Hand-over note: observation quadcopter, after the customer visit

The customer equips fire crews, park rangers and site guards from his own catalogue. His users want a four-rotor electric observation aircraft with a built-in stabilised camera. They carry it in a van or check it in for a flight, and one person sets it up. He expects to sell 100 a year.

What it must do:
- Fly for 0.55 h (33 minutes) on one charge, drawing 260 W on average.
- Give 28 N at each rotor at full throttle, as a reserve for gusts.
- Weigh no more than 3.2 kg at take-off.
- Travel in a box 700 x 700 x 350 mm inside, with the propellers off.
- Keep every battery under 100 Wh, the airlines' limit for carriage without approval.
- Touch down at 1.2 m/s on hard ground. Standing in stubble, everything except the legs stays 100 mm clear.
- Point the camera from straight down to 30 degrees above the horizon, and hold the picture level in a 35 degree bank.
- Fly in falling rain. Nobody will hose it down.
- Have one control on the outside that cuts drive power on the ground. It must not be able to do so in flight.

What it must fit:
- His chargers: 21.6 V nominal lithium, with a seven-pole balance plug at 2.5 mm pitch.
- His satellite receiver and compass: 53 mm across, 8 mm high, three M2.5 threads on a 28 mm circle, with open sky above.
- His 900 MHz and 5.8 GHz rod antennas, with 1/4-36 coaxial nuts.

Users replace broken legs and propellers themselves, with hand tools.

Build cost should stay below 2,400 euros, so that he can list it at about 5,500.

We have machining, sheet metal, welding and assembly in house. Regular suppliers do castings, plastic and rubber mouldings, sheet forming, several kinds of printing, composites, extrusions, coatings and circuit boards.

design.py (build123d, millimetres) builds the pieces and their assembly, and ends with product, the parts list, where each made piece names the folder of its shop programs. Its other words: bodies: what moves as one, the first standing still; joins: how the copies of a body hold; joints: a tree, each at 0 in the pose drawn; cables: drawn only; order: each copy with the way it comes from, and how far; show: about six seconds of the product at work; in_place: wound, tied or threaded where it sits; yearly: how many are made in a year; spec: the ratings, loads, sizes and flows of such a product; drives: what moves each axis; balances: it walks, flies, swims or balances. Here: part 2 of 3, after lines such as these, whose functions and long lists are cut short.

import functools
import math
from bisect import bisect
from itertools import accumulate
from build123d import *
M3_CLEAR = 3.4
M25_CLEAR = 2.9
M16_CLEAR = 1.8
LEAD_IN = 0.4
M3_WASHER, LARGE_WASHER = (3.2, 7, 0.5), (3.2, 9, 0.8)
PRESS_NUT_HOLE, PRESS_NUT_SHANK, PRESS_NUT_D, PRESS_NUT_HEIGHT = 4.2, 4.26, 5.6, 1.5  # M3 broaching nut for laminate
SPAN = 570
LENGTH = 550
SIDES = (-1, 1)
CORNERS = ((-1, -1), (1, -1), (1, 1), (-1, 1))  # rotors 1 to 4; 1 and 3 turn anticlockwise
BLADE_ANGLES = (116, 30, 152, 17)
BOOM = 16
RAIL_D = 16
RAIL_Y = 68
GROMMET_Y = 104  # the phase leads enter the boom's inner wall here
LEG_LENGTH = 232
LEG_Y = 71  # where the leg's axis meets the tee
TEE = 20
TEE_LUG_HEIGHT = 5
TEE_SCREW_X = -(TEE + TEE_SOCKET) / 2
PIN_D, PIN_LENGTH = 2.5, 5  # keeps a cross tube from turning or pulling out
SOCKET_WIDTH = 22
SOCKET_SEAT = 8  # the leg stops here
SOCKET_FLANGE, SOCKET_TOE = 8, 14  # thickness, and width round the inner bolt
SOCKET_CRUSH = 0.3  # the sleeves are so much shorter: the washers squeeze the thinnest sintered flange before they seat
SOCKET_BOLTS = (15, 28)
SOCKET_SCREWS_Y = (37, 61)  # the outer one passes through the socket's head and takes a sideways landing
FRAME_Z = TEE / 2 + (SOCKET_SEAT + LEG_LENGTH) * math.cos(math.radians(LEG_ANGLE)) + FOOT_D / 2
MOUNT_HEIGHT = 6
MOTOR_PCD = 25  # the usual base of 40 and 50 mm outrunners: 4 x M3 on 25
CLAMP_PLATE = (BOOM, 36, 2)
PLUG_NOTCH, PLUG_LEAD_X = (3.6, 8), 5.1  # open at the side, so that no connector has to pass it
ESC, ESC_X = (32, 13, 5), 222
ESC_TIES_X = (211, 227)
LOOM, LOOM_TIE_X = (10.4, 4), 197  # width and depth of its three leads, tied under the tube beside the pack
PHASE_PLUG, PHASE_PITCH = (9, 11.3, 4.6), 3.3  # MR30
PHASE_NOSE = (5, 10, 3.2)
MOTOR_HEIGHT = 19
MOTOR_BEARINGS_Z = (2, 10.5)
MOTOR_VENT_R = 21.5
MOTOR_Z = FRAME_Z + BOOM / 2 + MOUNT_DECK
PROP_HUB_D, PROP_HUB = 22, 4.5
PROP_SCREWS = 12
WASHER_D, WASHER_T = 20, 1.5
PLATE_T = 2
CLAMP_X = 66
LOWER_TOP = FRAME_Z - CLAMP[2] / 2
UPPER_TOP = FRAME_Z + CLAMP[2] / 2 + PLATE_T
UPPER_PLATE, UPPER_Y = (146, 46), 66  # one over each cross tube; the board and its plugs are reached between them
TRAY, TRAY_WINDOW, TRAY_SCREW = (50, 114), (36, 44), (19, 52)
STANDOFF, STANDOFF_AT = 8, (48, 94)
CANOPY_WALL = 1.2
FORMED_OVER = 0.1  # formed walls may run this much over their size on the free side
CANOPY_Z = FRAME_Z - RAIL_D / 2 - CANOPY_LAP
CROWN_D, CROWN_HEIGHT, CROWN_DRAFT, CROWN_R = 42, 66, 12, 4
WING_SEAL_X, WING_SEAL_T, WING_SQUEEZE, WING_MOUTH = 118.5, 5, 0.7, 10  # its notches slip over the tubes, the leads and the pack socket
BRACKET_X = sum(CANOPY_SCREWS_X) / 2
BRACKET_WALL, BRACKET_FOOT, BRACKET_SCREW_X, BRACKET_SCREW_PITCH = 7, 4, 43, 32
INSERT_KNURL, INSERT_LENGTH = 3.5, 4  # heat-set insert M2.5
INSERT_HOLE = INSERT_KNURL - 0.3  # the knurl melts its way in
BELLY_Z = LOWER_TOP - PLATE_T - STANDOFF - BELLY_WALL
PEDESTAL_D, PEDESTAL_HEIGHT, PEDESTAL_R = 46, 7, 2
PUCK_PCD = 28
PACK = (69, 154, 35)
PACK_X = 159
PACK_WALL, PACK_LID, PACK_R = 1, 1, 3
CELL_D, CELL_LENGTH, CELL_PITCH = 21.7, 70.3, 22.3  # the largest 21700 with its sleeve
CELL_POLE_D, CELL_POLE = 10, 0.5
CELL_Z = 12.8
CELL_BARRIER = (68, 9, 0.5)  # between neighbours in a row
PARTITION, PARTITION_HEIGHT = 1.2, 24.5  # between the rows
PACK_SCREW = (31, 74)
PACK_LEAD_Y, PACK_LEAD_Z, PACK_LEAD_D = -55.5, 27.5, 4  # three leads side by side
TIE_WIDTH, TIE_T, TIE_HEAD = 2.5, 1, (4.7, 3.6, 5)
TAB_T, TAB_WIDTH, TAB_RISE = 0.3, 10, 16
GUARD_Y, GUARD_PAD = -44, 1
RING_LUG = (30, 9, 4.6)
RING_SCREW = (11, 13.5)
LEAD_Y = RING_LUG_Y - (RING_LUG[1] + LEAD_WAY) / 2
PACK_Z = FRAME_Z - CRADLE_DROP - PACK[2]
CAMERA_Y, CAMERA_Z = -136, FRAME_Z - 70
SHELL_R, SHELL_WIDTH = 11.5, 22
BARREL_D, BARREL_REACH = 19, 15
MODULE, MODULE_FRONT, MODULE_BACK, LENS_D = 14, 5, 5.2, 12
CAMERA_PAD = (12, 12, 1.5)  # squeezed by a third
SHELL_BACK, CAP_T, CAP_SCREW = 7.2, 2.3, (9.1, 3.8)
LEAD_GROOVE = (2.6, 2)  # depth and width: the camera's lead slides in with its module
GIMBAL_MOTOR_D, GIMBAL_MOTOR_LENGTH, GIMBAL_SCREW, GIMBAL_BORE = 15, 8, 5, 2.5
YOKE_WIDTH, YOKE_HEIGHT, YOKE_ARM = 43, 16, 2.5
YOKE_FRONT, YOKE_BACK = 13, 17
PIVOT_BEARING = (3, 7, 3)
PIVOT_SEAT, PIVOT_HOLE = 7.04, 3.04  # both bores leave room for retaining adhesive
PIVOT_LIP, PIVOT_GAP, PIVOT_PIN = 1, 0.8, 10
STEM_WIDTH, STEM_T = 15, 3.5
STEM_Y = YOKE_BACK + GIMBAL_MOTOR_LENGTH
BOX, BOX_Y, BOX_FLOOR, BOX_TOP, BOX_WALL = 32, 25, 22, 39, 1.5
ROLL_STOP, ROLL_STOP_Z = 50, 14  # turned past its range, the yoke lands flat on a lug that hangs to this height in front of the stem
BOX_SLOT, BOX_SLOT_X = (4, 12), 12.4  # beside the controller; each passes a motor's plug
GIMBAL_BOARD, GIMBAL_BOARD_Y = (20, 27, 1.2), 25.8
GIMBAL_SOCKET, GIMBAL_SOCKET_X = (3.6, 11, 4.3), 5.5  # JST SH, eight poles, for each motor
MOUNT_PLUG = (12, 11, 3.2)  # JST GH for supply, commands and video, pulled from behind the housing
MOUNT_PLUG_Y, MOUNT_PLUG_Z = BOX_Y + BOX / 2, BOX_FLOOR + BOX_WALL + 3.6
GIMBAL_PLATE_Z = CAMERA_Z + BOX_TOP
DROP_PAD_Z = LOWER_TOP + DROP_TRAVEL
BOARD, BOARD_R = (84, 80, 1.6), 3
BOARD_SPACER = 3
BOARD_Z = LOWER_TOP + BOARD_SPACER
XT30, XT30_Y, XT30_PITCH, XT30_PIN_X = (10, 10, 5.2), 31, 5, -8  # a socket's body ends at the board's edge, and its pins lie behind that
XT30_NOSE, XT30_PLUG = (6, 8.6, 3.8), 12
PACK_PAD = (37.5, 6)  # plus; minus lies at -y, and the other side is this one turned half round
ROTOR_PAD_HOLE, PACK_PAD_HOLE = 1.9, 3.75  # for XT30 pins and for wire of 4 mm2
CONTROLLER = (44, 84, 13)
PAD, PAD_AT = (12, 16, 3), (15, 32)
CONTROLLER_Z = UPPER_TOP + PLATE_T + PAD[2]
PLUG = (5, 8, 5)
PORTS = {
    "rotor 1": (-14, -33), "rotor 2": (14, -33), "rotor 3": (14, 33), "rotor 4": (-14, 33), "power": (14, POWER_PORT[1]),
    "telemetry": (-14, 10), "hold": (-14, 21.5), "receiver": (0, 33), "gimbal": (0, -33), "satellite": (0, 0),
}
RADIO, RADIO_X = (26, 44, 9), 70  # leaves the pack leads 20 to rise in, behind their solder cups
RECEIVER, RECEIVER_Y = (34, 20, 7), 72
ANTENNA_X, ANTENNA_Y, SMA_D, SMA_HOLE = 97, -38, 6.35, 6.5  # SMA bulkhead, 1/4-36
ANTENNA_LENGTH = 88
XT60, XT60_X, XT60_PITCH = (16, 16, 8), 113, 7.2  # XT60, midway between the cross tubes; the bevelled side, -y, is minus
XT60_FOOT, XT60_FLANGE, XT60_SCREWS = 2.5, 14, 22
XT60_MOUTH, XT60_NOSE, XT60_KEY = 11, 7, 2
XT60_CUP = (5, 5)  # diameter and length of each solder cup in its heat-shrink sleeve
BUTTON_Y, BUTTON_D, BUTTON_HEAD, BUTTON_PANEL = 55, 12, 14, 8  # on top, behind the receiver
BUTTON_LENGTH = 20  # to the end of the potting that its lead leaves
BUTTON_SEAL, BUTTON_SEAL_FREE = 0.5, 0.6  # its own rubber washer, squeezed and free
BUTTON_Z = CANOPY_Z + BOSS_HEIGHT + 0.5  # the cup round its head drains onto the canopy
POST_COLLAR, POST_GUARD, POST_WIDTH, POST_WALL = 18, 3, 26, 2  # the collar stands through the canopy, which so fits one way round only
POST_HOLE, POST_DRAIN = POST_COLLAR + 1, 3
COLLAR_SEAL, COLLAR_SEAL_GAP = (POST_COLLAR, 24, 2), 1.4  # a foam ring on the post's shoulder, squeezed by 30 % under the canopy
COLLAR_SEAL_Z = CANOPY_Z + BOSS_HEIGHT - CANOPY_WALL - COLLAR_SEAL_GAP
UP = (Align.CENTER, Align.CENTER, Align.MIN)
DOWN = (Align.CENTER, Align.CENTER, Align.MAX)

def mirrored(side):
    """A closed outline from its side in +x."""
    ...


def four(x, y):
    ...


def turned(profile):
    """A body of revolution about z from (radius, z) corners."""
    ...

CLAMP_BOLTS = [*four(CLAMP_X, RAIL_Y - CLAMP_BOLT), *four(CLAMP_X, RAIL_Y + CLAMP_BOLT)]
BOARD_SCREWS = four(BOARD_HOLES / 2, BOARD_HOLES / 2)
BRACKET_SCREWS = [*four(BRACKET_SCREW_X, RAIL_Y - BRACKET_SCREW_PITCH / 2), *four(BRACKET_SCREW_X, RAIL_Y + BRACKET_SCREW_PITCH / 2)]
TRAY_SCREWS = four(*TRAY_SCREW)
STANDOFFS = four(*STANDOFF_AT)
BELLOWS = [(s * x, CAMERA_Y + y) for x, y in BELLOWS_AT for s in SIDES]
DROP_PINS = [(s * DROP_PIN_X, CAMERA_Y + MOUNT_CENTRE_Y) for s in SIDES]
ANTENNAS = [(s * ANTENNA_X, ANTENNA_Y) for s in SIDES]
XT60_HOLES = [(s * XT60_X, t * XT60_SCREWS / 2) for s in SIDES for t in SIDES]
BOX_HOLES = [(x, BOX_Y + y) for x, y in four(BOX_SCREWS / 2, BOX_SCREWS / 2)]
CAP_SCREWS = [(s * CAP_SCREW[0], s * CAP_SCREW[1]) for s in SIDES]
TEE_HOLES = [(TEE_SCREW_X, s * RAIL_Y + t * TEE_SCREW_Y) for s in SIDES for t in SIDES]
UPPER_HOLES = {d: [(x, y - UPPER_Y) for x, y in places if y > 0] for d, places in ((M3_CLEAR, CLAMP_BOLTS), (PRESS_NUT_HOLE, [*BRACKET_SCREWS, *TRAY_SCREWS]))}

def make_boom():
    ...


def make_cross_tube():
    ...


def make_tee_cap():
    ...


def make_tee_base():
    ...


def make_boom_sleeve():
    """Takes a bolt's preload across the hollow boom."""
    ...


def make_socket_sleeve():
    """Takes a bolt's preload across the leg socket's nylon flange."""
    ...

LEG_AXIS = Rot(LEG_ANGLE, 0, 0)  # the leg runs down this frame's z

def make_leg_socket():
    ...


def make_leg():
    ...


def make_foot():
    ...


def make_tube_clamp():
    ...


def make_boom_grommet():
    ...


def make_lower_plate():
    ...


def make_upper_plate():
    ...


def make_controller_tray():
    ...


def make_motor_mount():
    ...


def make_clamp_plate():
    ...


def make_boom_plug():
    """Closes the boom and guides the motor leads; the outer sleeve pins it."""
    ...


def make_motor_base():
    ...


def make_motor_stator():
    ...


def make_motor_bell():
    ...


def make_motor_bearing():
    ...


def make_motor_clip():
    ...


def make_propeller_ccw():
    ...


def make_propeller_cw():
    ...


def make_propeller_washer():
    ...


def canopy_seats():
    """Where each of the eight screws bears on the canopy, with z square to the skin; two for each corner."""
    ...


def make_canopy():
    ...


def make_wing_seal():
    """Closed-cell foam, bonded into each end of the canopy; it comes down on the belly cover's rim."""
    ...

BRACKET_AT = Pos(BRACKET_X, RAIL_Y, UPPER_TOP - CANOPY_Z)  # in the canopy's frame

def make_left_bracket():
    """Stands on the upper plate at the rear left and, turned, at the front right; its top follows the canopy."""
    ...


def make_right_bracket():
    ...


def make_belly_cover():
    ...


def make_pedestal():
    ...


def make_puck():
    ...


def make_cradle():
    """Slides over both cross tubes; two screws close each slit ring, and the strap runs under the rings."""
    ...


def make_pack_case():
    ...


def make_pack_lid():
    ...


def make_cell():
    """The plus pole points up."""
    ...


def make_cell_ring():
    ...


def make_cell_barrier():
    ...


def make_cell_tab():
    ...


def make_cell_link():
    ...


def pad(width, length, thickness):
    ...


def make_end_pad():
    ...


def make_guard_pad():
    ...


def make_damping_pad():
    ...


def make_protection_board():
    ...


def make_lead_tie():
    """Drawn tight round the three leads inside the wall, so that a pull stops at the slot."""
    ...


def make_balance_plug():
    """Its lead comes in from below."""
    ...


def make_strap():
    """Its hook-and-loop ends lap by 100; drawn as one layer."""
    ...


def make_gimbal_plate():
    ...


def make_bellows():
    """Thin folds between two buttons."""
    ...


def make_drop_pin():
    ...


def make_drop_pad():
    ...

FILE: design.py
def make_gimbal_housing():
    stop = math.radians(ROLL_STOP)
    flank = [((z * math.cos(stop) - YOKE_HEIGHT / 2) / math.sin(stop), z) for z in (ROLL_STOP_Z, BOX_FLOOR)]
    with BuildPart() as housing:
        with BuildSketch(Plane.XY.offset(BOX_FLOOR)):
            with Locations((0, BOX_Y)):
                RectangleRounded(BOX, BOX, 3)
        extrude(amount=BOX_TOP - BOX_FLOOR)
        with BuildSketch(Plane.XZ.offset(-STEM_Y)):
            Circle(STEM_WIDTH / 2)
            Rectangle(STEM_WIDTH, BOX_FLOOR, align=(Align.CENTER, Align.MIN))
        extrude(amount=-STEM_T)
        with BuildSketch(Plane.YZ):
            Polygon((STEM_Y + STEM_T, 4), (STEM_Y + 13, BOX_FLOOR), (STEM_Y + STEM_T, BOX_FLOOR), align=None)
        extrude(amount=1.5, both=True)
        with BuildSketch(Plane.XZ.offset(-YOKE_BACK)):
            Polygon(*mirrored(flank), align=None)  # roll stop
        extrude(amount=YOKE_BACK - YOKE_FRONT)
        with BuildSketch(Plane.XY.offset(BOX_FLOOR + BOX_WALL)):
            with Locations((0, BOX_Y)):
                Rectangle(BOX - 2 * BOX_WALL, BOX - 2 * BOX_WALL)
            with Locations(*BOX_HOLES):
                RectangleRounded(5.2, 5.2, 1, mode=Mode.SUBTRACT)
        extrude(amount=BOX_TOP, mode=Mode.SUBTRACT)
        with Locations((0, 0, BOX_TOP)), Locations(*BOX_HOLES):
            Hole(1.7 / 2, 7)
        with BuildSketch(Plane.XZ.offset(-STEM_Y)):
            Circle(GIMBAL_BORE / 2)
            with GridLocations(2 * GIMBAL_SCREW, 0, 2, 1):
                Circle(M16_CLEAR / 2)
        extrude(amount=-STEM_T, mode=Mode.SUBTRACT)
        with BuildSketch(Plane.XY.offset(BOX_FLOOR)):
            with Locations((0, BOX_Y)), GridLocations(2 * BOX_SLOT_X, 0, 2, 1):
                RectangleRounded(*BOX_SLOT, 1)  # the roll motor's leads on one side, the tilt motor's and the camera's on the other
        extrude(amount=BOX_WALL, mode=Mode.SUBTRACT)
        with Locations((0, MOUNT_PLUG_Y, MOUNT_PLUG_Z)):
            Box(MOUNT_PLUG[0] + 1, 2 * BOX_WALL, MOUNT_PLUG[2] + 1, mode=Mode.SUBTRACT)
    return housing.part


PIVOT_X = -SHELL_WIDTH / 2 - PIVOT_GAP - PIVOT_LIP  # inner face of the pivot bearing


def make_yoke():
    outer, inner = YOKE_WIDTH / 2, YOKE_WIDTH / 2 - YOKE_ARM
    _, seat, seat_depth = PIVOT_BEARING
    with BuildPart() as yoke:
        with BuildSketch() as plan:
            Polygon((-outer, 0), (-inner, 0), (-inner, YOKE_FRONT), (inner, YOKE_FRONT), (inner, 0), (outer, 0), (outer, YOKE_BACK), (-outer, YOKE_BACK), align=None)
            fillet(plan.vertices().group_by(Axis.Y)[2], 9)
            fillet([v for v in plan.vertices() if abs(v.Y - YOKE_FRONT) < 1e-6], 5)
        extrude(amount=YOKE_HEIGHT / 2, both=True)
        with BuildSketch(Plane.YZ.offset(inner)):
            Circle(YOKE_HEIGHT / 2)
        extrude(amount=YOKE_ARM)
        with BuildSketch(Plane.YZ.offset(-outer)):
            Circle(YOKE_HEIGHT / 2)
        extrude(amount=YOKE_ARM)
        with BuildSketch(Plane.YZ.offset(-inner)):
            Circle(GIMBAL_MOTOR_D / 2)
        extrude(amount=inner + PIVOT_X + PIVOT_LIP)
        with Locations(Plane((-outer, 0, 0), z_dir=(-1, 0, 0))):
            CounterBoreHole(seat / 2 - 0.5, seat / 2 + 0.3, outer + PIVOT_X - seat_depth - LEAD_IN, outer)
        with Locations(Plane((PIVOT_X - seat_depth - LEAD_IN, 0, 0), z_dir=(-1, 0, 0))):
            CounterSinkHole(PIVOT_SEAT / 2, seat / 2 + 0.3, seat_depth + LEAD_IN, 90)
        with BuildSketch(Plane.YZ.offset(inner)):
            SlotCenterPoint((-YOKE_HEIGHT / 4, 0), (0, 0), GIMBAL_BORE)  # open to the front, for the camera's lead
            with GridLocations(0, 2 * GIMBAL_SCREW, 1, 2):
                Circle(M16_CLEAR / 2)
        extrude(amount=YOKE_ARM, mode=Mode.SUBTRACT)
        with Locations(Plane.XZ.offset(-YOKE_FRONT)), GridLocations(2 * GIMBAL_SCREW, 0, 2, 1):
            CounterBoreHole(M16_CLEAR / 2, 1.7, 2, YOKE_BACK - YOKE_FRONT)
    return yoke.part


def make_camera_shell():
    half, pocket = SHELL_WIDTH / 2, MODULE + 0.4
    with BuildPart() as shell:
        Cylinder(SHELL_R, SHELL_WIDTH, rotation=(0, 90, 0))
        chamfer(shell.edges().filter_by(GeomType.CIRCLE), 0.6)
        with BuildSketch(Plane.XZ):
            Circle(BARREL_D / 2)
        extrude(amount=BARREL_REACH)
        chamfer(shell.edges().group_by(Axis.Y)[0], 0.8)
        split(bisect_by=Plane.XZ.offset(-SHELL_BACK))
        with BuildSketch(Plane.XZ.offset(MODULE_FRONT)):
            Rectangle(pocket, pocket)
        extrude(amount=-SHELL_WIDTH, mode=Mode.SUBTRACT)
        with Locations(Plane.XZ.offset(BARREL_REACH)):
            CounterSinkHole(LENS_D / 2 + 0.2, LENS_D / 2 + 1.4, BARREL_REACH, 90)
        with Locations(Plane.YZ.offset(half)):
            Hole(GIMBAL_BORE / 2, half)
            with GridLocations(0, 2 * GIMBAL_SCREW, 1, 2):
                Hole(M16_CLEAR / 2, half)
        with Locations(Plane.YZ.offset(half - 2)), GridLocations(0, 2 * GIMBAL_SCREW, 1, 2):
            Cylinder(1.7, SHELL_WIDTH, align=DOWN, mode=Mode.SUBTRACT)  # the motor's screws and their key pass through the far wall
        with Locations(Plane((-half, 0, 0), z_dir=(-1, 0, 0))):
            CounterSinkHole(PIVOT_HOLE / 2, PIVOT_BEARING[0] / 2 + 0.3, half, 90)
        with Locations((pocket / 2, SHELL_BACK / 2, 0)):
            Box(2 * LEAD_GROOVE[0], SHELL_BACK, LEAD_GROOVE[1], mode=Mode.SUBTRACT)
        with Locations(Plane.XZ.offset(-SHELL_BACK)), Locations(*CAP_SCREWS):
            Cylinder(1.3 / 2, 4.6, align=UP, mode=Mode.SUBTRACT)
    return shell.part


def make_camera_cap():
    with BuildPart() as cap:
        Cylinder(SHELL_R, SHELL_WIDTH, rotation=(0, 90, 0))
        chamfer(cap.edges().filter_by(GeomType.CIRCLE), 0.6)
        with Locations((0, SHELL_BACK + CAP_T / 2, 0)):
            Box(SHELL_WIDTH, CAP_T, 2 * SHELL_R, mode=Mode.INTERSECT)
        with Locations(Plane.XZ.offset(-SHELL_BACK)):
            Box(MODULE - 0.3, MODULE - 0.3, 1, align=UP)  # locates the cap and presses the pad on the module
            with Locations(*CAP_SCREWS):
                Hole(1.9 / 2, CAP_T)
    return cap.part


def make_camera_pad():
    return pad(*CAMERA_PAD)


def make_camera_module():
    with BuildPart() as module:
        with BuildSketch(Plane.XZ.offset(MODULE_FRONT)):
            RectangleRounded(MODULE, MODULE, 1)
        extrude(amount=-MODULE_FRONT - MODULE_BACK)
        with BuildSketch(Plane.XZ.offset(MODULE_FRONT)):
            Circle(LENS_D / 2)
        extrude(amount=BARREL_REACH - MODULE_FRONT - 2)
    return module.part


def make_camera_lens():
    with BuildPart() as lens:
        with BuildSketch(Plane.XZ):
            with BuildLine():
                Polyline((0, 1.5), (0, 0), (LENS_D / 2 - 1, 0), (LENS_D / 2 - 1, 0.4))
                RadiusArc((LENS_D / 2 - 1, 0.4), (0, 1.5), -12)
            make_face()
        revolve(axis=Axis.Z)
    return lens.part


def make_gimbal_stator():
    rim = GIMBAL_MOTOR_D / 2
    with BuildPart() as stator:
        add(turned([(2.05, 0), (rim, 0), (rim, 3), (6, 3), (6, 5.4), (2.05, 5.4)]))
        with GridLocations(2 * GIMBAL_SCREW, 0, 2, 1):
            Cylinder(1.6 / 2, 2.9, align=UP, mode=Mode.SUBTRACT)
    return stator.part


def make_gimbal_rotor():
    rim, top, bore = GIMBAL_MOTOR_D / 2, GIMBAL_MOTOR_LENGTH, GIMBAL_BORE / 2
    with BuildPart() as rotor:
        add(turned([(bore, 0.5), (2, 0.5), (2, 5.6), (6.2, 5.6), (6.2, 3.3), (rim, 3.3), (rim, top - 0.4), (rim - 0.4, top), (bore, top)]))
        with Locations((0, 0, top)), GridLocations(2 * GIMBAL_SCREW, 0, 2, 1):
            Hole(1.6 / 2, 2.4)
    return rotor.part


def make_gimbal_controller():
    """Built about the crossing of the camera's axes, like its housing."""
    floor, rear = BOX_FLOOR + BOX_WALL, GIMBAL_BOARD_Y + GIMBAL_BOARD[1] / 2
    top = floor + GIMBAL_BOARD[2]
    with BuildPart() as board:
        with Locations((0, GIMBAL_BOARD_Y, floor)):
            Box(*GIMBAL_BOARD, align=UP)
        with Locations((0, BOX_Y, top)):
            Box(5, 5, 1, align=UP)
            with GridLocations(2 * GIMBAL_SOCKET_X, 0, 2, 1):
                Box(*GIMBAL_SOCKET, align=UP)
                Box(GIMBAL_SOCKET[0] - 1.1, GIMBAL_SOCKET[1] - 1.9, GIMBAL_SOCKET[2], align=UP, mode=Mode.SUBTRACT)
        with Locations((GIMBAL_SOCKET_X, BOX_Y - 9.5, top)):
            Box(4, 3, 3.5, align=UP)  # socket for the camera's flex tail
        with Locations((0, rear - 2.5, MOUNT_PLUG_Z)):
            Box(MOUNT_PLUG[0] + 2, 5, 2 * (MOUNT_PLUG_Z - top))
        with Locations((0, MOUNT_PLUG_Y, MOUNT_PLUG_Z)):
            Box(MOUNT_PLUG[0] + 0.1, MOUNT_PLUG[1], MOUNT_PLUG[2] + 0.1, mode=Mode.SUBTRACT)
    return board.part


def make_gimbal_plug():
    with BuildPart() as plug:
        Box(GIMBAL_SOCKET[0] - 1.2, GIMBAL_SOCKET[1] - 2, GIMBAL_SOCKET[2] + 1, align=UP)
    return plug.part


def make_mount_plug():
    with BuildPart() as plug:
        Box(*MOUNT_PLUG)
        with Locations((0, MOUNT_PLUG[1] / 2 - 1.5, MOUNT_PLUG[2] / 2)):
            Box(5, 3, 1.6)  # latch
    return plug.part


# Electronics


def make_distribution_board():
    with BuildPart() as board:
        with BuildSketch():
            RectangleRounded(*BOARD[:2], BOARD_R)
            with Locations(*BOARD_SCREWS):
                Circle(3.2 / 2, mode=Mode.SUBTRACT)
            with Locations(*four(*PACK_PAD)):
                Circle(PACK_PAD_HOLE / 2, mode=Mode.SUBTRACT)
            with Locations(*four(BOARD[0] / 2 + XT30_PIN_X, XT30_Y)), GridLocations(0, XT30_PITCH, 1, 2):
                Circle(ROTOR_PAD_HOLE / 2, mode=Mode.SUBTRACT)
        extrude(amount=BOARD[2])
    return board.part


def cased(width, length, height, corner=2):
    with BuildPart() as case:
        with BuildSketch():
            RectangleRounded(width, length, corner)
        extrude(amount=height)
        chamfer(case.edges().group_by(Axis.Z)[-1], 0.6)
    return case.part


def make_flight_controller():
    with BuildPart() as controller:
        add(cased(*CONTROLLER, 4))
        with Locations((0, 0, CONTROLLER[2])), Locations(*PORTS.values()):
            Box(PLUG[0] + 0.1, PLUG[1] + 0.1, PLUG[2] - 2, align=DOWN, mode=Mode.SUBTRACT)  # JST GH sockets
        with Locations((0, CONTROLLER[1] / 2, 6)):
            Box(12, 8, 1.5, mode=Mode.SUBTRACT)  # log card
    return controller.part


def make_signal_plug():
    with BuildPart() as plug:
        Box(*PLUG, align=UP)
        with Locations((PLUG[0] / 2, 0, PLUG[2])):
            Box(1.6, 3, 1.8, align=DOWN)  # latch
    return plug.part


def keyed(length, width, height, bevel):
    """A connector's body along x, its side toward -y bevelled."""
    with BuildPart() as body:
        Box(length, width, height, align=(Align.MIN, Align.CENTER, Align.CENTER))
        chamfer(body.edges().filter_by(Axis.X).group_by(Axis.Y)[0], bevel)
    return body.part


def make_speed_controller():
    """Its supply and throttle leads leave at -x, and its phase socket faces +x."""
    length, width, height = PHASE_NOSE
    with BuildPart() as controller:
        add(cased(*ESC, 1))
        with Locations((ESC[0] / 2 - length, 0, ESC[2] / 2)):
            add(keyed(length, width + 0.1, height + 0.1, 1), mode=Mode.SUBTRACT)
    return controller.part


def make_phase_plug():
    with BuildPart() as plug:
        add(keyed(*PHASE_PLUG, 1.2))
        with Locations((-PHASE_NOSE[0], 0, 0)):
            add(keyed(*PHASE_NOSE, 1))
    return plug.part


def tube_tie(width, depth):
    """Drawn tight round the cross tube and what lies under it."""
    r, corner = RAIL_D / 2, Vector(width / 2, -RAIL_D / 2 - depth)
    angle = math.atan2(corner.Y, corner.X) + math.acos(r / corner.length)
    with BuildSketch() as bundle:
        Circle(r)
        Polygon(*mirrored([(corner.X, corner.Y), (r * math.cos(angle), r * math.sin(angle))]), align=None)
    with BuildPart() as tie:
        with BuildSketch(Plane.YZ):
            offset(bundle.sketch, TIE_T)
            add(bundle.sketch, mode=Mode.SUBTRACT)
        extrude(amount=TIE_WIDTH / 2, both=True)
        with Locations((0, 0, corner.Y)):
            Box(TIE_HEAD[0], TIE_HEAD[2], TIE_HEAD[1], align=DOWN)
    return tie.part


def make_controller_tie():
    return tube_tie(*ESC[1:])


def make_loom_tie():
    return tube_tie(*LOOM)


def make_rotor_socket():
    """Lies on the board, its nose beyond the edge; minus is on the bevelled side, +y."""
    length, _, height = XT30
    with BuildPart() as socket:
        with Locations((-length / 2, 0, 0)):
            Box(*XT30)
        add(keyed(*XT30_NOSE, 1), rotation=(180, 0, 0))
        with Locations((XT30_PIN_X, 0, -height / 2)), GridLocations(0, XT30_PITCH, 1, 2):
            Cylinder(ROTOR_PAD_HOLE / 2 - 0.1, BOARD[2] + 0.8, align=DOWN)
    return socket.part


def make_rotor_plug():
    length, width, height = XT30_NOSE
    with BuildPart() as plug:
        add(keyed(XT30_PLUG, *XT30[1:], 1.4), rotation=(180, 0, 0))
        add(keyed(length, width + 0.1, height + 0.1, 1), rotation=(180, 0, 0), mode=Mode.SUBTRACT)
    return plug.part


def make_radio():
    with BuildPart() as radio:
        add(cased(*RADIO))
        with Locations((0, 0, RADIO[2])), GridLocations(4, 0, 5, 1):
            Box(2, RADIO[1] - 10, 2, align=DOWN, mode=Mode.SUBTRACT)  # cooling fins
    return radio.part


def make_receiver():
    return cased(*RECEIVER)


def make_antenna_socket():
    with BuildPart() as socket:
        with BuildSketch():
            RegularPolygon(4, 6, major_radius=False)
        extrude(amount=2)
        Cylinder(2, 4, align=UP)
        Cylinder(SMA_D / 2, 9, align=DOWN)
    return socket.part


def antenna(d):
    """A sleeve dipole; its coupling nut points up."""
    with BuildPart() as rod:
        Cylinder(d / 2, ANTENNA_LENGTH, align=DOWN)
        fillet(rod.edges().group_by(Axis.Z)[0], d / 2 - 0.4)
        Cylinder(4.6, 8, align=DOWN)
        Hole(SMA_D / 2, 4.6)
    return rod.part


def make_telemetry_antenna():
    return antenna(9)


def make_video_antenna():
    return antenna(4.5)


def make_pack_socket():
    length, width, height = XT60
    with BuildPart() as socket:
        with BuildSketch():
            RectangleRounded(XT60_FLANGE, XT60_SCREWS + 6, 2.5)
            with GridLocations(0, XT60_SCREWS, 1, 2):
                Circle(M25_CLEAR / 2, mode=Mode.SUBTRACT)
        extrude(amount=XT60_FOOT)
        with Locations((XT60_MOUTH - length / 2, 0, XT60_FOOT)):
            Box(length, width, height, align=UP)
        with Locations((XT60_MOUTH - XT60_NOSE, 0, XT60_FOOT + height / 2)):
            add(keyed(XT60_NOSE, width - 2, height - 2, XT60_KEY), mode=Mode.SUBTRACT)
        with BuildSketch(Plane.YZ.offset(XT60_MOUTH - length)):
            with Locations((0, XT60_FOOT + height / 2)), GridLocations(XT60_PITCH, 0, 2, 1):
                Circle(XT60_CUP[0] / 2)
        extrude(amount=-XT60_CUP[1])
    return socket.part


def make_pack_plug():
    length, width, height = XT60
    with BuildPart() as plug:
        with Locations((XT60_MOUTH, 0, XT60_FOOT + height / 2)):
            add(keyed(*XT60, XT60_KEY))
            with Locations((0.2 - XT60_NOSE, 0, 0)):
                add(keyed(XT60_NOSE, width - 2.1, height - 2.1, XT60_KEY))
            with Locations((length / 2, 0, 0)), GridLocations(3, width, 4, 2):
                Box(1.4, 1.2, height, mode=Mode.SUBTRACT)  # finger grips
    return plug.part


def make_button():
    """Its ring lamp lies round the plunger; contacts and lamp are potted onto a lead of four cores."""
    barrel, head = BUTTON_D / 2, BUTTON_HEAD / 2
    return turned([
        (0, -BUTTON_LENGTH), (barrel - 1, -BUTTON_LENGTH), (barrel - 1, -12), (barrel, -12), (barrel, 0), (head, 0), (head, 0.7), (head - 0.8, 1.5),
        (5.2, 1.5), (5.2, 1.3), (4.2, 1.3), (4.2, 1.8), (0, 1.8),
    ])


def make_button_seal():
    return make_ring(BUTTON_D, BUTTON_HEAD, BUTTON_SEAL_FREE)


def make_collar_seal():
    return make_ring(*COLLAR_SEAL)


def make_button_post():
    """A bridge on the tray's rear screws, built about the button's seat."""
    foot, screw_y = UPPER_TOP + PLATE_T - BUTTON_Z, TRAY_SCREW[1] - BUTTON_Y
    with BuildPart() as post:
        with BuildSketch(Plane.XY.offset(foot)):
            with Locations((0, screw_y)):
                RectangleRounded(2 * TRAY_SCREW[0] + 9, 10, 3)
                with GridLocations(2 * TRAY_SCREW[0], 0, 2, 1):
                    Circle(M3_CLEAR / 2, mode=Mode.SUBTRACT)
        extrude(amount=POST_WALL)
        with BuildSketch(Plane.YZ):
            Polygon((screw_y - 5, foot), (screw_y + 5, foot), (5, POST_WALL - BUTTON_PANEL), (screw_y - 5, POST_WALL - BUTTON_PANEL), align=None)
        extrude(amount=POST_WIDTH / 2, both=True)
        fillet(post.edges().filter_by(Axis.Y).group_by(Axis.Z)[-1], 1.5 * POST_WALL)
        with Locations((0, 0, -BUTTON_PANEL)):
            Box(POST_WIDTH - 2 * POST_WALL, 2 * POST_COLLAR, -foot, align=DOWN, mode=Mode.SUBTRACT)
            Cylinder(COLLAR_SEAL[1] / 2, COLLAR_SEAL_Z - BUTTON_Z + BUTTON_PANEL, align=UP)
            Cylinder(POST_COLLAR / 2, BUTTON_PANEL + POST_GUARD, align=UP)
        chamfer(post.edges().group_by(Axis.Z)[-1], 2 * LEAD_IN)
        with Locations((0, 0, POST_GUARD)):
            CounterBoreHole(BUTTON_D / 2 + 0.15, BUTTON_HEAD / 2 + 0.2, POST_GUARD, BUTTON_PANEL + POST_GUARD)
        Box(2 * POST_COLLAR, POST_DRAIN, POST_GUARD, align=UP, mode=Mode.SUBTRACT)
    return post.part


# Standard parts


def make_ring(bore, outside, height):
    with BuildPart() as ring:
        Cylinder(outside / 2, height, align=UP)
        Hole(bore / 2)
    return ring.part


def make_insert():
    """Drawn at the root of its knurl."""
    root = INSERT_HOLE / 2 + 0.03
    return turned([(1.25, 0), (root, 0), (root, -INSERT_LENGTH), (1.25, -INSERT_LENGTH)])


def make_dowel(d, length):
    r, c = d / 2, d / 10
    return turned([(0, 0), (r - c, 0), (r, c), (r, length - c), (r - c, length), (0, length)])


def make_nut(d, flats, height):
    with BuildPart() as nut:
        with BuildSketch():
            RegularPolygon(flats / 2, 6, major_radius=False)
            Circle(d / 2, mode=Mode.SUBTRACT)
        extrude(amount=height)
    return nut.part


def make_standoff():
    flats = 5.5
    with BuildPart() as standoff:
        Cylinder(0.59 * flats, STANDOFF, align=UP)
        chamfer(standoff.edges().filter_by(GeomType.CIRCLE), 0.08 * flats)
        with BuildSketch():
            RegularPolygon(flats / 2, 6, major_radius=False, rotation=30)
        extrude(amount=STANDOFF, mode=Mode.INTERSECT)
        Hole(3 / 2)
    return standoff.part


def make_lock_nut(d, flats, thread, height):
    with BuildPart() as nut:
        add(make_nut(d, flats, thread))
        add(turned([(d / 2, thread), (0.47 * flats, thread), (0.4 * flats, height), (d / 2, height)]))
    return nut.part


def make_press_nut():
    """Its knurled shank, drawn plain, points up into the plate."""
    shank, body, height = PRESS_NUT_SHANK / 2, PRESS_NUT_D / 2, PRESS_NUT_HEIGHT
    return turned([(1.5, -height), (body, -height), (body, 0), (shank, 0), (shank, height), (1.5, height)])


def screw(d, length, head, key):
    r, c = d / 2, 0.12 * d
    with BuildPart() as bolt:
        add(turned([(0, -length), (r - c, -length), (r, c - length), (r, 0), *head, (0, head[-1][1])]))
        with BuildSketch(Plane.XY.offset(head[-1][1])):
            RegularPolygon(key / 2, 6, major_radius=False)
        extrude(amount=-0.55 * head[-1][1], mode=Mode.SUBTRACT)
    return bolt.part


def make_cap_screw(d, length):
    r, key = {1.6: (1.5, 1.5), 2.5: (2.25, 2), 3: (2.75, 2.5)}[d]
    return screw(d, length, [(r, 0), (r, 0.9 * d), (r - 0.08 * d, d)], key)


def make_button_screw(d, length):
    r, height, key = {2.5: (2.35, 1.4, 1.5), 3: (2.85, 1.65, 2)}[d]
    return screw(d, length, [(r, 0), (r, 0.15 * height), (0.85 * r, 0.55 * height), (0.45 * r, height)], key)


def make_tapping_screw(d, length):
    r, height = 0.95 * d, 0.83 * d
    with BuildPart() as bolt:
        add(turned([(0, -length), (0.1 * d, -length), (d / 2, 0.8 * d - length), (d / 2, 0), (r, 0), (r, 0.58 * height), (0.67 * r, height), (0, height)]))
        with Locations((0, 0, height)), PolarLocations(0, 2, angular_range=180):
            Box(d, 0.2 * d, height, mode=Mode.SUBTRACT)
    return bolt.part


# Where the copies stand

FLIP = Rot(180, 0, 0)
HALF_TURN = {1: Rot(0, 0, 0), -1: Rot(0, 0, 180)}
WINGS = [Pos(0, 0, FRAME_Z) * HALF_TURN[s] for s in SIDES]  # one side is the other turned half round, so plugs and leads keep their polarity
BOOMS = [Pos(s * SPAN / 2, 0, FRAME_Z) * HALF_TURN[s] for s in SIDES]
RAILS = [Pos(0, s * RAIL_Y, FRAME_Z) * HALF_TURN[s] for s in SIDES]
BOOM_ENDS = [Pos(sx * SPAN / 2, sy * LENGTH / 2, FRAME_Z) * HALF_TURN[sy] for sx, sy in CORNERS]
MOTORS = [Pos(x, y, MOTOR_Z) for x, y in four(SPAN / 2, LENGTH / 2)]
ROTORS = [motor * Rot(0, 0, angle) for motor, angle in zip(MOTORS, BLADE_ANGLES)]
SOCKETS = [Pos(sx * SPAN / 2, sy * LEG_Y, FRAME_Z - TEE / 2) * HALF_TURN[sy] for sx, sy in CORNERS]

LEG_BOLTS = [socket * LEG_AXIS * Pos(0, 0, -s) * Rot(0, 90 * sx * sy, 0) for socket, (sx, sy) in zip(SOCKETS, CORNERS) for s in SOCKET_BOLTS]
CLAMPS = [Pos(x, y, FRAME_Z) for x, y in four(CLAMP_X, RAIL_Y)]
UPPER_PLATES = [HALF_TURN[s] * Pos(0, UPPER_Y, UPPER_TOP - PLATE_T) for s in SIDES]
CANOPY = Pos(0, 0, CANOPY_Z)
CRADLES = [Pos(s * PACK_X, 0, FRAME_Z) for s in SIDES]
PACKS = [wing * Pos(PACK_X, 0, PACK_Z - FRAME_Z) for wing in WINGS]
CELL_END = (CELL_LENGTH + TAB_T) / 2  # from a row's middle to its tabs and links
ROW_Y = (PARTITION + TAB_T) / 2 + CELL_END
ROWS = [pack * HALF_TURN[s] * Pos(0, ROW_Y, CELL_Z) for pack in PACKS for s in SIDES]
CELLS = [Pos(k * CELL_PITCH, 0, 0) * Rot(90 if k == 0 else -90, 0, 0) for k in (-1, 0, 1)]
TABS = [(-CELL_PITCH, -CELL_END), (CELL_PITCH, CELL_END)]  # a row's minus and plus
LINKS = [(-CELL_PITCH / 2, CELL_END), (CELL_PITCH / 2, -CELL_END)]
BALANCE_Y = PACK_LEAD_Y + PACK_LEAD_D
BALANCE_PLUGS = [  # one hangs, the other is tucked along its pack
    PACKS[0] * Pos(58, BALANCE_Y + 7, PACK_LEAD_Z - 3) * Rot(0, 130, 0) * Rot(0, 0, 90),
    PACKS[1] * Pos(41, BALANCE_Y + 22, PACK_LEAD_Z) * Rot(-90, 0, 0) * Rot(0, 0, 90),
]
GUARD_Z = CELL_Z + CELL_D / 2 + GUARD_PAD
CAMERA = Pos(0, CAMERA_Y, CAMERA_Z)
ROLL_MOTOR = CAMERA * Pos(0, STEM_Y, 0) * Rot(90, 0, 0)
TILT_MOTOR = CAMERA * Pos(YOKE_WIDTH / 2 - YOKE_ARM, 0, 0) * Rot(0, -90, 0)
PIVOT = CAMERA * Pos(PIVOT_X, 0, 0) * Rot(0, -90, 0)
XT60S = [wing * Pos(XT60_X, 0, LOWER_TOP - FRAME_Z) for wing in WINGS]
XT30S = [Pos(sx * BOARD[0] / 2, sy * XT30_Y, BOARD_Z + BOARD[2] + XT30[2] / 2) * HALF_TURN[sx] for sx, sy in CORNERS]
RAIL_ENDS = [Pos(0, sy * RAIL_Y, FRAME_Z) * HALF_TURN[sx] for sx, sy in CORNERS]
ESC_LEVEL = -(RAIL_D + ESC[2]) / 2
BUTTON = Pos(0, BUTTON_Y, BUTTON_Z)
LOWER_UNDER = LOWER_TOP - PLATE_T

if __name__ == "__main__":
    boom, cross_tube, tee_base, tee_cap = make_boom(), make_cross_tube(), make_tee_base(), make_tee_cap()
    boom_sleeve, socket_sleeve, large_washer = make_boom_sleeve(), make_socket_sleeve(), make_ring(*LARGE_WASHER)
    leg_socket, leg, foot, tube_clamp, upper_plate = make_leg_socket(), make_leg(), make_foot(), make_tube_clamp(), make_upper_plate()
    motor_mount, clamp_plate, boom_plug, speed_controller = make_motor_mount(), make_clamp_plate(), make_boom_plug(), make_speed_controller()
    motor_base, motor_stator, motor_bell = make_motor_base(), make_motor_stator(), make_motor_bell()
    motor_bearing, motor_clip = make_motor_bearing(), make_motor_clip()
    propeller_ccw, propeller_cw, propeller_washer = make_propeller_ccw(), make_propeller_cw(), make_propeller_washer()
    left_bracket, right_bracket = make_left_bracket(), make_right_bracket()
    cradle, pack_case, pack_lid, strap = make_cradle(), make_pack_case(), make_pack_lid(), make_strap()
    cell, cell_tab, cell_link, guard_pad, protection_board = make_cell(), make_cell_tab(), make_cell_link(), make_guard_pad(), make_protection_board()
    cell_ring, cell_barrier, end_pad, balance_plug = make_cell_ring(), make_cell_barrier(), make_end_pad(), make_balance_plug()
    bellows, gimbal_stator, gimbal_rotor, gimbal_plug = make_bellows(), make_gimbal_stator(), make_gimbal_rotor(), make_gimbal_plug()
    phase_plug, controller_tie, rotor_socket, rotor_plug = make_phase_plug(), make_controller_tie(), make_rotor_socket(), make_rotor_plug()
    damping_pad, signal_plug, radio, antenna_socket = make_damping_pad(), make_signal_plug(), make_radio(), make_antenna_socket()
    pack_socket, pack_plug = make_pack_socket(), make_pack_plug()
    m3x8, m3x10, m3x25, m3x30 = (make_cap_screw(3, length) for length in (8, 10, 25, 30))
    m16x4, m16x5, m16x6 = (make_cap_screw(1.6, length) for length in (4, 5, 6))
    m25x8, m25x12 = make_cap_screw(2.5, 8), make_cap_screw(2.5, 12)
    button_m3x5, button_m3x6, button_m3x8, button_m3x10, button_m3x35 = (make_button_screw(3, length) for length in (5, 6, 8, 10, 35))
    button_m25x5, press_nut, lead_tie = make_button_screw(2.5, 5), make_press_nut(), make_lead_tie()
    tapping_17, tapping_22, tapping_29 = make_tapping_screw(1.7, 6), make_tapping_screw(2.2, 8), make_tapping_screw(2.9, 13)
    lock_nut, nut_m25, sma_nut, standoff = make_lock_nut(3, 5.5, 2.4, 4), make_lock_nut(2.5, 5, 2, 2.75), make_nut(SMA_D, 8, 2), make_standoff()
    boom_grommet, insert, spacer, washer = make_boom_grommet(), make_insert(), make_ring(3.2, 6, BOARD_SPACER), make_ring(*M3_WASHER)
    tee_pin, loom_tie, wing_seal, drop_pin, drop_pad = make_dowel(PIN_D, PIN_LENGTH), make_loom_tie(), make_wing_seal(), make_drop_pin(), make_drop_pad()
    upright = Rot(90, 0, 0) * Pos(0, 0, -TAB_T / 2)
    gimbal_screws = [Pos(s * GIMBAL_SCREW, 0, 0) for s in SIDES]

    assembly = Compound(children=[
        Pos(0, 0, LOWER_UNDER) * make_lower_plate(),  # Lower plate-1
        *[at * upper_plate for at in UPPER_PLATES],  # Upper plate
        *[at * Pos(x, y, 0) * press_nut for at in UPPER_PLATES for x, y in UPPER_HOLES[PRESS_NUT_HOLE]],  # Plate nut
        *[at * cross_tube for at in RAILS],  # Cross tube
        *[at * turn * tube_clamp for turn in (Rot(0, 0, 0), FLIP) for at in CLAMPS],  # Tube clamp
        *[Pos(x, y, UPPER_TOP) * m3x30 for x, y in CLAMP_BOLTS],  # Clamp bolt
        *[Pos(x, y, LOWER_UNDER) * FLIP * lock_nut for x, y in CLAMP_BOLTS],  # Clamp nut
        *[Pos(x, y, LOWER_UNDER) * FLIP * standoff for x, y in STANDOFFS],  # Standoff
        *[Pos(x, y, LOWER_TOP) * button_m3x6 for x, y in STANDOFFS],  # Standoff screw
        *[at * boom for at in BOOMS],  # Boom
        *[at * Pos(-BOOM / 2, s * GROMMET_Y, 0) * Rot(0, -90, 0) * boom_grommet for at in BOOMS for s in SIDES],  # Boom grommet
        *[at * tee_base for at in BOOMS],  # Tee base
        *[at * tee_cap for at in BOOMS],  # Tee cap
        *[at * Pos(TEE_SCREW_X, s * RAIL_Y, -TEE / 2) * tee_pin for at in BOOMS for s in SIDES],  # Tee pin
        *[at * Pos(x, y, -TEE_LUG_HEIGHT) * FLIP * m3x10 for at in BOOMS for x, y in TEE_HOLES],  # Tee screw
        *[at * Pos(0, y - LEG_Y, (TEE + BOOM) / 2) * FLIP * boom_sleeve for at in SOCKETS for y in SOCKET_SCREWS_Y],  # Boom sleeve
        *[at * Pos(0, s * MOTOR_PCD / 2, -BOOM / 2) * boom_sleeve for at in BOOM_ENDS for s in SIDES],  # Boom sleeve
        *[at * leg_socket for at in SOCKETS],  # Leg socket
        *[at * Pos(0, y - LEG_Y, SOCKET_CRUSH - SOCKET_FLANGE) * socket_sleeve for at in SOCKETS for y in SOCKET_SCREWS_Y],  # Socket sleeve
        *[at * Pos(0, y - LEG_Y, -SOCKET_FLANGE) * FLIP * large_washer for at in SOCKETS for y in SOCKET_SCREWS_Y],  # Socket washer
        *[at * Pos(0, y - LEG_Y, TEE) * button_m3x35 for at in SOCKETS for y in SOCKET_SCREWS_Y],  # Socket screw
        *[at * Pos(0, y - LEG_Y, -SOCKET_FLANGE - LARGE_WASHER[2]) * FLIP * lock_nut for at in SOCKETS for y in SOCKET_SCREWS_Y],  # Socket nut
        *[at * LEG_AXIS * Pos(0, 0, -SOCKET_SEAT) * leg for at in SOCKETS],  # Leg
        *[at * LEG_AXIS * Pos(0, 0, -SOCKET_SEAT - LEG_LENGTH) * foot for at in SOCKETS],  # Foot
        *[at * turn * Pos(0, 0, SOCKET_WIDTH / 2) * washer for turn in (Rot(0, 0, 0), FLIP) for at in LEG_BOLTS],  # Leg washer
        *[at * Pos(0, 0, SOCKET_WIDTH / 2 + M3_WASHER[2]) * m3x30 for at in LEG_BOLTS],  # Leg bolt
        *[at * Pos(0, 0, -SOCKET_WIDTH / 2 - M3_WASHER[2]) * FLIP * lock_nut for at in LEG_BOLTS],  # Leg nut
        *[at * Pos(ESC_X, 0, -RAIL_D / 2) * FLIP * speed_controller for at in RAIL_ENDS],  # Speed controller
        *[at * Pos(ESC_X + ESC[0] / 2, 0, ESC_LEVEL) * FLIP * phase_plug for at in RAIL_ENDS],  # Phase plug
        *[at * Pos(x, 0, 0) * controller_tie for at in RAIL_ENDS for x in ESC_TIES_X],  # Controller tie
        *[at * Pos(LOOM_TIE_X, 0, 0) * loom_tie for at in RAIL_ENDS],  # Loom tie
        *[at * boom_plug for at in BOOM_ENDS],  # Boom plug
        *[at * Pos(0, 0, BOOM / 2) * motor_mount for at in BOOM_ENDS],  # Motor mount
        *[at * Pos(0, 0, -BOOM / 2 - CLAMP_PLATE[2]) * clamp_plate for at in BOOM_ENDS],  # Clamp plate
        *[at * Pos(0, s * MOTOR_PCD / 2, -BOOM / 2 - CLAMP_PLATE[2]) * FLIP * m3x25 for at in BOOM_ENDS for s in SIDES],  # Motor bolt
        *[at * Pos(s * MOTOR_PCD / 2, 0, -MOUNT_HEIGHT) * FLIP * m3x10 for at in MOTORS for s in SIDES],  # Motor screw
        *[at * motor_base for at in MOTORS],  # Motor base
        *[at * motor_stator for at in MOTORS],  # Motor stator
        *[at * Pos(0, 0, z) * motor_bearing for at in MOTORS for z in MOTOR_BEARINGS_Z],  # Motor bearing
        *[at * motor_bell for at in ROTORS],  # Motor bell
        *[at * Pos(0, 0, MOTOR_BEARINGS_Z[0] - 0.6) * motor_clip for at in ROTORS],  # Motor clip
        *[at * Pos(0, 0, MOTOR_HEIGHT) * propeller_ccw for at in ROTORS[0::2]],  # Propeller CCW
        *[at * Pos(0, 0, MOTOR_HEIGHT) * propeller_cw for at in ROTORS[1::2]],  # Propeller CW
        *[at * Pos(0, 0, MOTOR_HEIGHT + PROP_HUB) * propeller_washer for at in ROTORS],  # Propeller washer
        *[at * Pos(s * PROP_SCREWS / 2, 0, MOTOR_HEIGHT + PROP_HUB + WASHER_T) * button_m3x10 for at in ROTORS for s in SIDES],  # Propeller screw
        CANOPY * make_canopy(),  # Canopy-1
        *[CANOPY * HALF_TURN[s] * Plane.YZ.offset(WING_SEAL_X).location * wing_seal for s in SIDES],  # Wing seal
        *[CANOPY * HALF_TURN[s] * BRACKET_AT * left_bracket for s in SIDES],  # Left bracket
        *[CANOPY * HALF_TURN[s] * Pos(-2 * BRACKET_X, 0, 0) * BRACKET_AT * right_bracket for s in SIDES],  # Right bracket
        *[Pos(x, y, UPPER_TOP + BRACKET_FOOT) * button_m3x8 for x, y in BRACKET_SCREWS],  # Bracket screw
        *[CANOPY * seat * Pos(0, 0, -CANOPY_WALL - 0.1) * insert for seat in canopy_seats()],  # Canopy insert
        *[CANOPY * seat * Pos(0, 0, FORMED_OVER) * button_m25x5 for seat in canopy_seats()],  # Canopy screw
        CANOPY * Pos(0, 0, CROWN_HEIGHT + FORMED_OVER) * make_pedestal(),  # Pedestal-1
        CANOPY * Pos(0, 0, CROWN_HEIGHT + FORMED_OVER + PEDESTAL_HEIGHT) * make_puck(),  # Satellite receiver-1
        *[CANOPY * at * Pos(0, 0, CROWN_HEIGHT - CANOPY_WALL) * FLIP * m25x12 for at in PolarLocations(PUCK_PCD / 2, 3, 90)],  # Puck screw
        Pos(0, 0, BELLY_Z) * make_belly_cover(),  # Belly cover-1
        *[Pos(x, y, BELLY_Z - FORMED_OVER) * FLIP * washer for x, y in STANDOFFS],  # Belly washer
        *[Pos(x, y, BELLY_Z - FORMED_OVER - M3_WASHER[2]) * FLIP * button_m3x5 for x, y in STANDOFFS],  # Belly screw
        *[at * cradle for at in CRADLES],  # Cradle
        *[at * Pos(x, y, RING_LUG[2]) * tapping_29 for at in CRADLES for x, y in four(RING_SCREW[0], RAIL_Y - RING_SCREW[1])],  # Cradle screw
        *[at * pack_case for at in PACKS],  # Pack case
        *[at * Pos(0, 0, PACK[2] - PACK_LID) * pack_lid for at in PACKS],  # Pack lid
        *[at * Pos(x, y, PACK[2]) * tapping_22 for at in PACKS for x, y in four(*PACK_SCREW)],  # Lid screw
        *[at * place * cell for at in ROWS for place in CELLS],  # Cell
        *[at * place * Pos(0, 0, CELL_LENGTH / 2 - CELL_POLE) * cell_ring for at in ROWS for place in CELLS],  # Cell ring
        *[at * Pos(s * CELL_PITCH / 2, 0, 0) * Rot(0, 0, 90) * Rot(90, 0, 0) * Pos(0, 0, -CELL_BARRIER[2] / 2) * cell_barrier for at in ROWS for s in SIDES],  # Cell barrier
        *[at * Pos(x, y, 0) * upright * cell_tab for at in ROWS for x, y in TABS],  # Cell tab
        *[at * Pos(x, y, 0) * upright * cell_link for at in ROWS for x, y in LINKS],  # Cell link
        *[at * Pos(0, PACK[1] / 2 - PACK_WALL - ROW_Y, 0) * Rot(90, 0, 0) * end_pad for at in ROWS],  # End pad
        *[at * Pos(0, GUARD_Y, GUARD_Z - GUARD_PAD) * guard_pad for at in PACKS],  # Guard pad
        *[at * Pos(0, GUARD_Y, GUARD_Z) * protection_board for at in PACKS],  # Protection board
        *[at * Pos(PACK[0] / 2 - PACK_WALL - TIE_HEAD[0] / 2, PACK_LEAD_Y, PACK_LEAD_Z) * lead_tie for at in PACKS],  # Lead tie
        *[at * balance_plug for at in BALANCE_PLUGS],  # Balance plug
        *[Pos(s * PACK_X, 0, PACK_Z) * strap for s in SIDES],  # Strap
        *[at * pack_socket for at in XT60S],  # Pack socket
        *[at * pack_plug for at in XT60S],  # Pack plug
        *[Pos(x, y, LOWER_TOP + XT60_FOOT) * m25x8 for x, y in XT60_HOLES],  # Pack socket screw
        *[Pos(x, y, LOWER_UNDER) * FLIP * nut_m25 for x, y in XT60_HOLES],  # Pack socket nut
        Pos(0, 0, BOARD_Z) * make_distribution_board(),  # Distribution board-1
        *[at * rotor_socket for at in XT30S],  # Rotor socket
        *[at * rotor_plug for at in XT30S],  # Rotor plug
        *[Pos(x, y, LOWER_TOP) * spacer for x, y in BOARD_SCREWS],  # Board spacer
        *[Pos(x, y, BOARD_Z + BOARD[2]) * m3x8 for x, y in BOARD_SCREWS],  # Board screw
        *[Pos(x, y, LOWER_UNDER) * press_nut for x, y in BOARD_SCREWS],  # Board nut
        Pos(0, 0, UPPER_TOP) * make_controller_tray(),  # Controller tray-1
        *[Pos(x, y, UPPER_TOP + PLATE_T) * button_m3x6 for x, y in TRAY_SCREWS[:2]],  # Tray screw
        *[Pos(x, y, UPPER_TOP + PLATE_T) * damping_pad for x, y in four(*PAD_AT)],  # Damping pad
        Pos(0, 0, CONTROLLER_Z) * make_flight_controller(),  # Flight controller-1
        *[Pos(x, y, CONTROLLER_Z + CONTROLLER[2] + 2 - PLUG[2]) * signal_plug for x, y in PORTS.values()],  # Signal plug
        Pos(0, RECEIVER_Y, UPPER_TOP) * make_receiver(),  # Control receiver-1
        Pos(-RADIO_X, 0, LOWER_TOP) * radio,  # Telemetry radio-1
        Pos(RADIO_X, 0, LOWER_TOP) * radio,  # Video transmitter-1
        *[Pos(x, y, LOWER_TOP) * antenna_socket for x, y in ANTENNAS],  # Antenna socket
        *[Pos(x, y, LOWER_UNDER) * FLIP * sma_nut for x, y in ANTENNAS],  # Antenna nut
        Pos(*ANTENNAS[0], LOWER_TOP - 4.4) * make_telemetry_antenna(),  # Telemetry antenna-1
        Pos(*ANTENNAS[1], LOWER_TOP - 4.4) * make_video_antenna(),  # Video antenna-1
        BUTTON * make_button_post(),  # Button post-1
        *[Pos(x, y, UPPER_TOP + PLATE_T + POST_WALL) * button_m3x8 for x, y in TRAY_SCREWS[2:]],  # Post screw
        Pos(0, BUTTON_Y, COLLAR_SEAL_Z) * make_collar_seal(),  # Collar seal-1
        BUTTON * Pos(0, 0, BUTTON_SEAL) * make_button(),  # Arming button-1
        BUTTON * make_button_seal(),  # Button seal-1
        BUTTON * Pos(0, 0, -BUTTON_PANEL) * FLIP * make_nut(BUTTON_D, 14, 3),  # Button nut-1
        *[Pos(x, y, GIMBAL_PLATE_Z + PLATE_T) * bellows for x, y in BELLOWS],  # Bellows
        CAMERA * Pos(0, 0, BOX_TOP) * make_gimbal_plate(),  # Gimbal plate-1
        *[Pos(x, y, GIMBAL_PLATE_Z + PLATE_T) * drop_pin for x, y in DROP_PINS],  # Drop pin
        *[Pos(x, y, DROP_PAD_Z) * drop_pad for x, y in DROP_PINS],  # Drop pad
        *[Pos(x, y, GIMBAL_PLATE_Z) * FLIP * tapping_22 for x, y in DROP_PINS],  # Drop pin screw
        CAMERA * make_gimbal_housing(),  # Gimbal housing-1
        *[CAMERA * Pos(x, y, BOX_TOP + PLATE_T) * tapping_22 for x, y in BOX_HOLES],  # Housing screw
        CAMERA * make_gimbal_controller(),  # Gimbal controller-1
        *[CAMERA * Pos(s * GIMBAL_SOCKET_X, BOX_Y, BOX_FLOOR + BOX_WALL + GIMBAL_BOARD[2]) * gimbal_plug for s in SIDES],  # Gimbal plug
        CAMERA * Pos(0, MOUNT_PLUG_Y, MOUNT_PLUG_Z) * make_mount_plug(),  # Mount plug-1
        *[at * gimbal_stator for at in (ROLL_MOTOR, TILT_MOTOR)],  # Gimbal stator
        *[at * gimbal_rotor for at in (ROLL_MOTOR, TILT_MOTOR)],  # Gimbal rotor
        *[ROLL_MOTOR * at * Pos(0, 0, -STEM_T) * FLIP * m16x6 for at in gimbal_screws],  # Stem screw
        *[TILT_MOTOR * at * Pos(0, 0, -YOKE_ARM) * FLIP * m16x5 for at in gimbal_screws],  # Arm screw
        *[motor * at * Pos(0, 0, GIMBAL_MOTOR_LENGTH + 2) * m16x4 for motor in (ROLL_MOTOR, TILT_MOTOR) for at in gimbal_screws],  # Rotor screw
        CAMERA * make_yoke(),  # Yoke-1
        PIVOT * make_ring(4.36, *PIVOT_BEARING[1:]),  # Pivot outer ring-1
        PIVOT * make_ring(PIVOT_BEARING[0], 4.3, PIVOT_BEARING[2]),  # Pivot inner ring-1
        PIVOT * Pos(0, 0, -5.5) * make_dowel(PIVOT_BEARING[0], PIVOT_PIN),  # Pivot pin-1
        CAMERA * make_camera_shell(),  # Camera shell-1
        CAMERA * make_camera_cap(),  # Camera cap-1
        *[CAMERA * Pos(x, SHELL_BACK + CAP_T, z) * Rot(-90, 0, 0) * tapping_17 for x, z in CAP_SCREWS],  # Cap screw
        CAMERA * Pos(0, MODULE_BACK, 0) * Rot(-90, 0, 0) * make_camera_pad(),  # Camera pad-1
        CAMERA * make_camera_module(),  # Camera module-1
        CAMERA * Pos(0, 2 - BARREL_REACH, 0) * Rot(90, 0, 0) * make_camera_lens(),  # Camera lens-1
    ])


def lead(d, finish, *corners, at=Pos(), bend=3.15):
    """A cable on the frame along a chain of corners, each rounded to so many diameters."""
    points = [(at * Pos(*corner)).position for corner in corners]
    ways = [(b - a).normalized() for a, b in zip(points, points[1:])]
    through = [(points[0], ways[0])]
    for corner, before, after in zip(points[1:], ways, ways[1:]):
        reach = max(bend * d * math.tan(math.radians(before.get_angle(after)) / 2), d)
        through += [(corner - before * reach, before), (corner + after * reach, after)]
    through.append((points[-1], ways[-1]))
    kept = [now for last, now in zip([None, *through], through) if last is None or (now[0] - last[0]).dot(now[1]) > 0.05]
    return {"d": d, "finish": finish, "through": [["frame", tuple(point), tuple(way)] for point, way in kept]}


RED, BLACK, WHITE = "red rubber", "black rubber", "white rubber"
CENTRE = Pos(0, 0, FRAME_Z)
BOARD_TOP = BOARD_Z + BOARD[2] - FRAME_Z
PLUG_TOP = CONTROLLER_Z + CONTROLLER[2] + 2 - FRAME_Z


def rotor_leads(number):
    """Supply and throttle over the cradle to the speed controller; from its plug three phases through the boom to the motor."""
    sx, sy = CORNERS[number - 1]
    wing, end = WINGS[SIDES.index(sx)], sx * sy
    port, plug, pin = [abs(v) for v in PORTS[f"rotor {number}"]], BOARD[0] / 2 + XT30_PLUG, BOARD_TOP + XT30[2] / 2
    throttle = [(x, end * y, z) for x, y, z in ((*port, PLUG_TOP), (*port, PLUG_TOP + 6), (28, port[1], PLUG_TOP + 6), (28, port[1], 4), (62, port[1] + 6, 4))]
    starts = [  # the three lie one above the other in the cradle's clips
        *[(2.9, finish, z, 1.5 * k, [(x, end * XT30_Y + k * XT30_PITCH / 2, pin) for x in (plug, plug + 7)]) for k, finish, z in ((-1, RED, -3.5), (1, BLACK, -6.5))],
        (1.2, WHITE, -1.4, -4.5 * end, throttle),
    ]
    cables, inlet = [], ESC_X - ESC[0] / 2
    for d, finish, z, aside, start in starts:
        x, y = PACK_X + 23.5 - end * aside, end * RAIL_Y + aside
        way = [*start, (88, end * LEAD_Y, z), (x, end * LEAD_Y, z), (x + 5, y, ESC_LEVEL), (inlet, y, ESC_LEVEL)]
        cables.append(lead(d, finish, *way, at=wing))
    vent, coils, motor = MOTOR_VENT_R / math.sqrt(2), MOTOR_Z + 5 - FRAME_Z, Vector(SPAN / 2, LENGTH / 2)
    outlet = ESC_X + ESC[0] / 2 + PHASE_PLUG[0]
    for k in (-1, 0, 1):
        x, y, z = outlet + 9 - 2.2 * k, RAIL_Y + PHASE_PITCH * k, 2.1 * k
        loom = [(outlet, y, ESC_LEVEL), (x, y, ESC_LEVEL), (x, RAIL_Y + 14, ESC_LEVEL), (x, GROMMET_Y, z), (SPAN / 2 + PLUG_LEAD_X, GROMMET_Y, z)]
        out = [*[tuple(Vector(corner) - motor) for corner in loom], (PLUG_LEAD_X, 33 + z, z)]
        if sy < 0:  # the front rotors' leads hang in a loop
            joint = (-8, 37 + z, -30 - k)
            runs = [
                (WHITE, [*out, (11 + 2.4 * k, 37 + z, -13), (10 + 2.4 * k, 37 + z, -22), (2 + 1.5 * k, 37 + z, -29 - k), joint]),
                (BLACK, [joint, (-21 - k, 37 + z, -29 - k), (-29 - 1.5 * k, 35 + z, -21), (-29 - 1.5 * k, 30 + z, -9), (1.5 * k - vent, 1.5 * k + vent, 5), (1.5 * k - vent, 1.5 * k + vent, coils)]),
            ]
        else:
            runs = [(BLACK, [*out, (22, 33 + z, z - 6), (vent + 1.5 * k, vent - 1.5 * k, z - 5), (vent + 1.5 * k, vent - 1.5 * k, coils)])]
        cables += [lead(2, finish, *[(u + motor.X, end * (v + motor.Y), w) for u, v, w in run], at=wing) for finish, run in runs]
    return cables
